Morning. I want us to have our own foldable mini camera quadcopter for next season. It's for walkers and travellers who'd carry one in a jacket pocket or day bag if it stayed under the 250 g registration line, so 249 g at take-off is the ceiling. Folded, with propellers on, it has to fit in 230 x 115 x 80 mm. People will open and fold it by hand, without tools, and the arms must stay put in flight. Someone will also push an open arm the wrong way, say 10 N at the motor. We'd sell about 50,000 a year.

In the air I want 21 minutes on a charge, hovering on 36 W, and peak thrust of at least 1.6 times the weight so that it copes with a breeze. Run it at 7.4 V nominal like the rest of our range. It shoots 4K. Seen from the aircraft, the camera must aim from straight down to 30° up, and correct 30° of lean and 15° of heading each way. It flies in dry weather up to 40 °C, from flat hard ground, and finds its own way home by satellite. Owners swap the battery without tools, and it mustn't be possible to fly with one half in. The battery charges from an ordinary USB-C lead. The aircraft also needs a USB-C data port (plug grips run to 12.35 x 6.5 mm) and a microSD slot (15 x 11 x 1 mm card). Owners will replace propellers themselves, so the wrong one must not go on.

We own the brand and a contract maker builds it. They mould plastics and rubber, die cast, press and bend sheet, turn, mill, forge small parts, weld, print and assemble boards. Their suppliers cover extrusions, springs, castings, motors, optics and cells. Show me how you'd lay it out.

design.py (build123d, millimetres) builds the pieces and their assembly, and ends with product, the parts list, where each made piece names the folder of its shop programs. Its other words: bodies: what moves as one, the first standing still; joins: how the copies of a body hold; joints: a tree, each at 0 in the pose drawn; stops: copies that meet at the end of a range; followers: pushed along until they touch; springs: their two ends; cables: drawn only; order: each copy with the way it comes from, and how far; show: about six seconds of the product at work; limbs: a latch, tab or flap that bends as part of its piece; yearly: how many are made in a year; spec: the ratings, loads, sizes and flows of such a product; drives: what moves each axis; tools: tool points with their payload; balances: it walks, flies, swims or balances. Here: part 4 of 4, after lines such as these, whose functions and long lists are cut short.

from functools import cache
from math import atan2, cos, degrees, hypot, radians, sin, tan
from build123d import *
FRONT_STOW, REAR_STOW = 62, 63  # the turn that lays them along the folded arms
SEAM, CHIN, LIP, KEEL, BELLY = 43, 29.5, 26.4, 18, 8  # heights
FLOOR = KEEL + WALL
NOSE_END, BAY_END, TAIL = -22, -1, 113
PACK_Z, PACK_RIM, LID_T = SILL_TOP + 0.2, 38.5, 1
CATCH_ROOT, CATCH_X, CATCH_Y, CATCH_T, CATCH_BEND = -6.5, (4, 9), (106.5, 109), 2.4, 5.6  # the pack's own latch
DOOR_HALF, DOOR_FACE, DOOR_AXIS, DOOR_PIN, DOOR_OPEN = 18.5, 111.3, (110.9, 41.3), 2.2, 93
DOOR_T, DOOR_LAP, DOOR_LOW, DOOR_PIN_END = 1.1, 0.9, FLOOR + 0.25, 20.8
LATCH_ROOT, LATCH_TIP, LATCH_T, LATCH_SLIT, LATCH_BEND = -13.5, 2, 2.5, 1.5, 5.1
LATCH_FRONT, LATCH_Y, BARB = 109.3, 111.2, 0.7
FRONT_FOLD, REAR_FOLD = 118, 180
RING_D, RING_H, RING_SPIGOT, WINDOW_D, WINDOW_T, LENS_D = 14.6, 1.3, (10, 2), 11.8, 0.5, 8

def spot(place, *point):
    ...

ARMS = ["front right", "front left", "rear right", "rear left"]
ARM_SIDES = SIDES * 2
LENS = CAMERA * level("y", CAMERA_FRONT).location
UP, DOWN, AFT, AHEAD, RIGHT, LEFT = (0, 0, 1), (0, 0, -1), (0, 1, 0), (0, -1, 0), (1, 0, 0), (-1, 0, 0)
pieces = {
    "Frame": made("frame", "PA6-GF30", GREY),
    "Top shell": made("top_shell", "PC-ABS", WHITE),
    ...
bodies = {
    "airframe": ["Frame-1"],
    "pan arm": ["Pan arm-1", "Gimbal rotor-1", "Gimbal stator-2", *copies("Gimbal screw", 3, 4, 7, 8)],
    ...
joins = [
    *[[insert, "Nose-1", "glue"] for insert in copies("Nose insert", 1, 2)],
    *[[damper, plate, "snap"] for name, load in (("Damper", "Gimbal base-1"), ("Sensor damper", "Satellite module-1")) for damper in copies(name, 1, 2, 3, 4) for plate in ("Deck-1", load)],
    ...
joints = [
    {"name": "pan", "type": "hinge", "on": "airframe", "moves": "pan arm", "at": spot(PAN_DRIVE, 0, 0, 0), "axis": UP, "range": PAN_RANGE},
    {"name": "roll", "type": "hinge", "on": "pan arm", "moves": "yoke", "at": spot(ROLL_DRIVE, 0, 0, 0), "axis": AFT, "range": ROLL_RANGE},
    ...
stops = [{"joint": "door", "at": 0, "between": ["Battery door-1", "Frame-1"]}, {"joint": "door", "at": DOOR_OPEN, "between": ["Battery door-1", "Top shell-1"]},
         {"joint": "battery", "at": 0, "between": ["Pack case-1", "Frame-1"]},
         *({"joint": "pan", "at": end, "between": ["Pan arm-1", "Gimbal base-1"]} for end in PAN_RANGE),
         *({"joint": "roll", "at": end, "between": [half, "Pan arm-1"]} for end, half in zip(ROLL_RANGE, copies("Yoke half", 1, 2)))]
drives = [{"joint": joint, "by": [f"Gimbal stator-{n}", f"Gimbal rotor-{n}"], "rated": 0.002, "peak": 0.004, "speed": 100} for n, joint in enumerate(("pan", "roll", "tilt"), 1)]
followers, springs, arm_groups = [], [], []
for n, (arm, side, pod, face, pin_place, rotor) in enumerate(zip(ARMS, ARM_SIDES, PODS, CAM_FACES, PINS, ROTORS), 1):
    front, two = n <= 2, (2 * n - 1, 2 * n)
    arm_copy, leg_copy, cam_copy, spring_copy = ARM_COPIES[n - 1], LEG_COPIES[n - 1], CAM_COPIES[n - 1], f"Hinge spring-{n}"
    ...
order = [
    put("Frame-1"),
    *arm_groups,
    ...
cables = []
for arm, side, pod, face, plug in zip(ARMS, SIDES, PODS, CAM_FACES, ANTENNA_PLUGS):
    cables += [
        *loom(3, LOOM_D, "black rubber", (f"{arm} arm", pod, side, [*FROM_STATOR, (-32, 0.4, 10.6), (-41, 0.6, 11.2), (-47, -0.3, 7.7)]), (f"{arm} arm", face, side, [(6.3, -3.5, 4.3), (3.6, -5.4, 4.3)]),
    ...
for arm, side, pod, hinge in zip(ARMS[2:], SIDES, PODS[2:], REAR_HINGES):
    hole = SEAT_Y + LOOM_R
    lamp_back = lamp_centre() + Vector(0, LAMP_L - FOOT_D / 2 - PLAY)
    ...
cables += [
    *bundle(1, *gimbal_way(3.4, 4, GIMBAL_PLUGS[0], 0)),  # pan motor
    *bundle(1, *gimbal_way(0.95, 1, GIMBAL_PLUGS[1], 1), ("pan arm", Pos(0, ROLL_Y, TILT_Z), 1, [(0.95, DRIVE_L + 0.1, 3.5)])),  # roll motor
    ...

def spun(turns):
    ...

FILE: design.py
def folded(front, rear):
    return {f"{arm} fold": angle for arm, angle in zip(ARMS, (front, front, rear, rear))}


stowed = {joint: angle + side * stow for (joint, angle), side, stow in zip(spun(12).items(), ARM_SIDES, (FRONT_STOW, FRONT_STOW, REAR_STOW, REAR_STOW))}

product = {
    "name": "Folding mini camera quadcopter",
    "yearly": 50000,
    "pieces": pieces, "bodies": bodies, "joins": joins, "joints": joints, "stops": stops, "followers": followers, "springs": springs, "drives": drives,
    "limbs": [{"name": "door latch", "of": "Battery door-1", "box": [[LATCH_ROOT, LATCH_Y - 2, KEEL], [LATCH_TIP + 0.5, TAIL + 2, DOOR_LOW + LATCH_T + 0.5]],
               "at": [LATCH_ROOT, DOOR_FACE, DOOR_LOW + LATCH_T / 2], "axis": AHEAD, "range": [0, LATCH_BEND]},
              {"name": "pack latch", "of": "Pack case-1", "box": [[CATCH_ROOT, CATCH_Y[0] - 0.5, FLOOR], [CATCH_X[1] + 0.5, TAIL, PACK_Z + CATCH_T + 0.5]],
               "at": [CATCH_ROOT, sum(CATCH_Y) / 2, PACK_Z + CATCH_T / 2], "axis": AHEAD, "range": [0, CATCH_BEND]}],
    "tools": [{"on": "Lens window-1", "at": spot(LENS, 0, 0, RING_H), "payload_kg": 0}],  # the camera is the whole payload
    "balances": True,
    "cables": cables,
    "order": order,
    "show": [
        {"move": {**spun(3), "tilt": -90}, "seconds": 1, "steady": True},
        {"move": {**spun(6), "tilt": -30, "pan": 20, "roll": 20}, "seconds": 1, "steady": True},
        {"move": {**spun(9), "tilt": 20, "pan": -20, "roll": -20}, "seconds": 1, "steady": True},
        {"move": {**stowed, "tilt": 0, "pan": 0, "roll": 0}, "seconds": 1},
        {"move": folded(0, REAR_FOLD), "seconds": 1},
        {"move": folded(FRONT_FOLD, REAR_FOLD), "seconds": 1},
    ],
    "spec": {"grams": 249, "volts": 7.4, "watts": 36, "run_hours": 0.35},
}
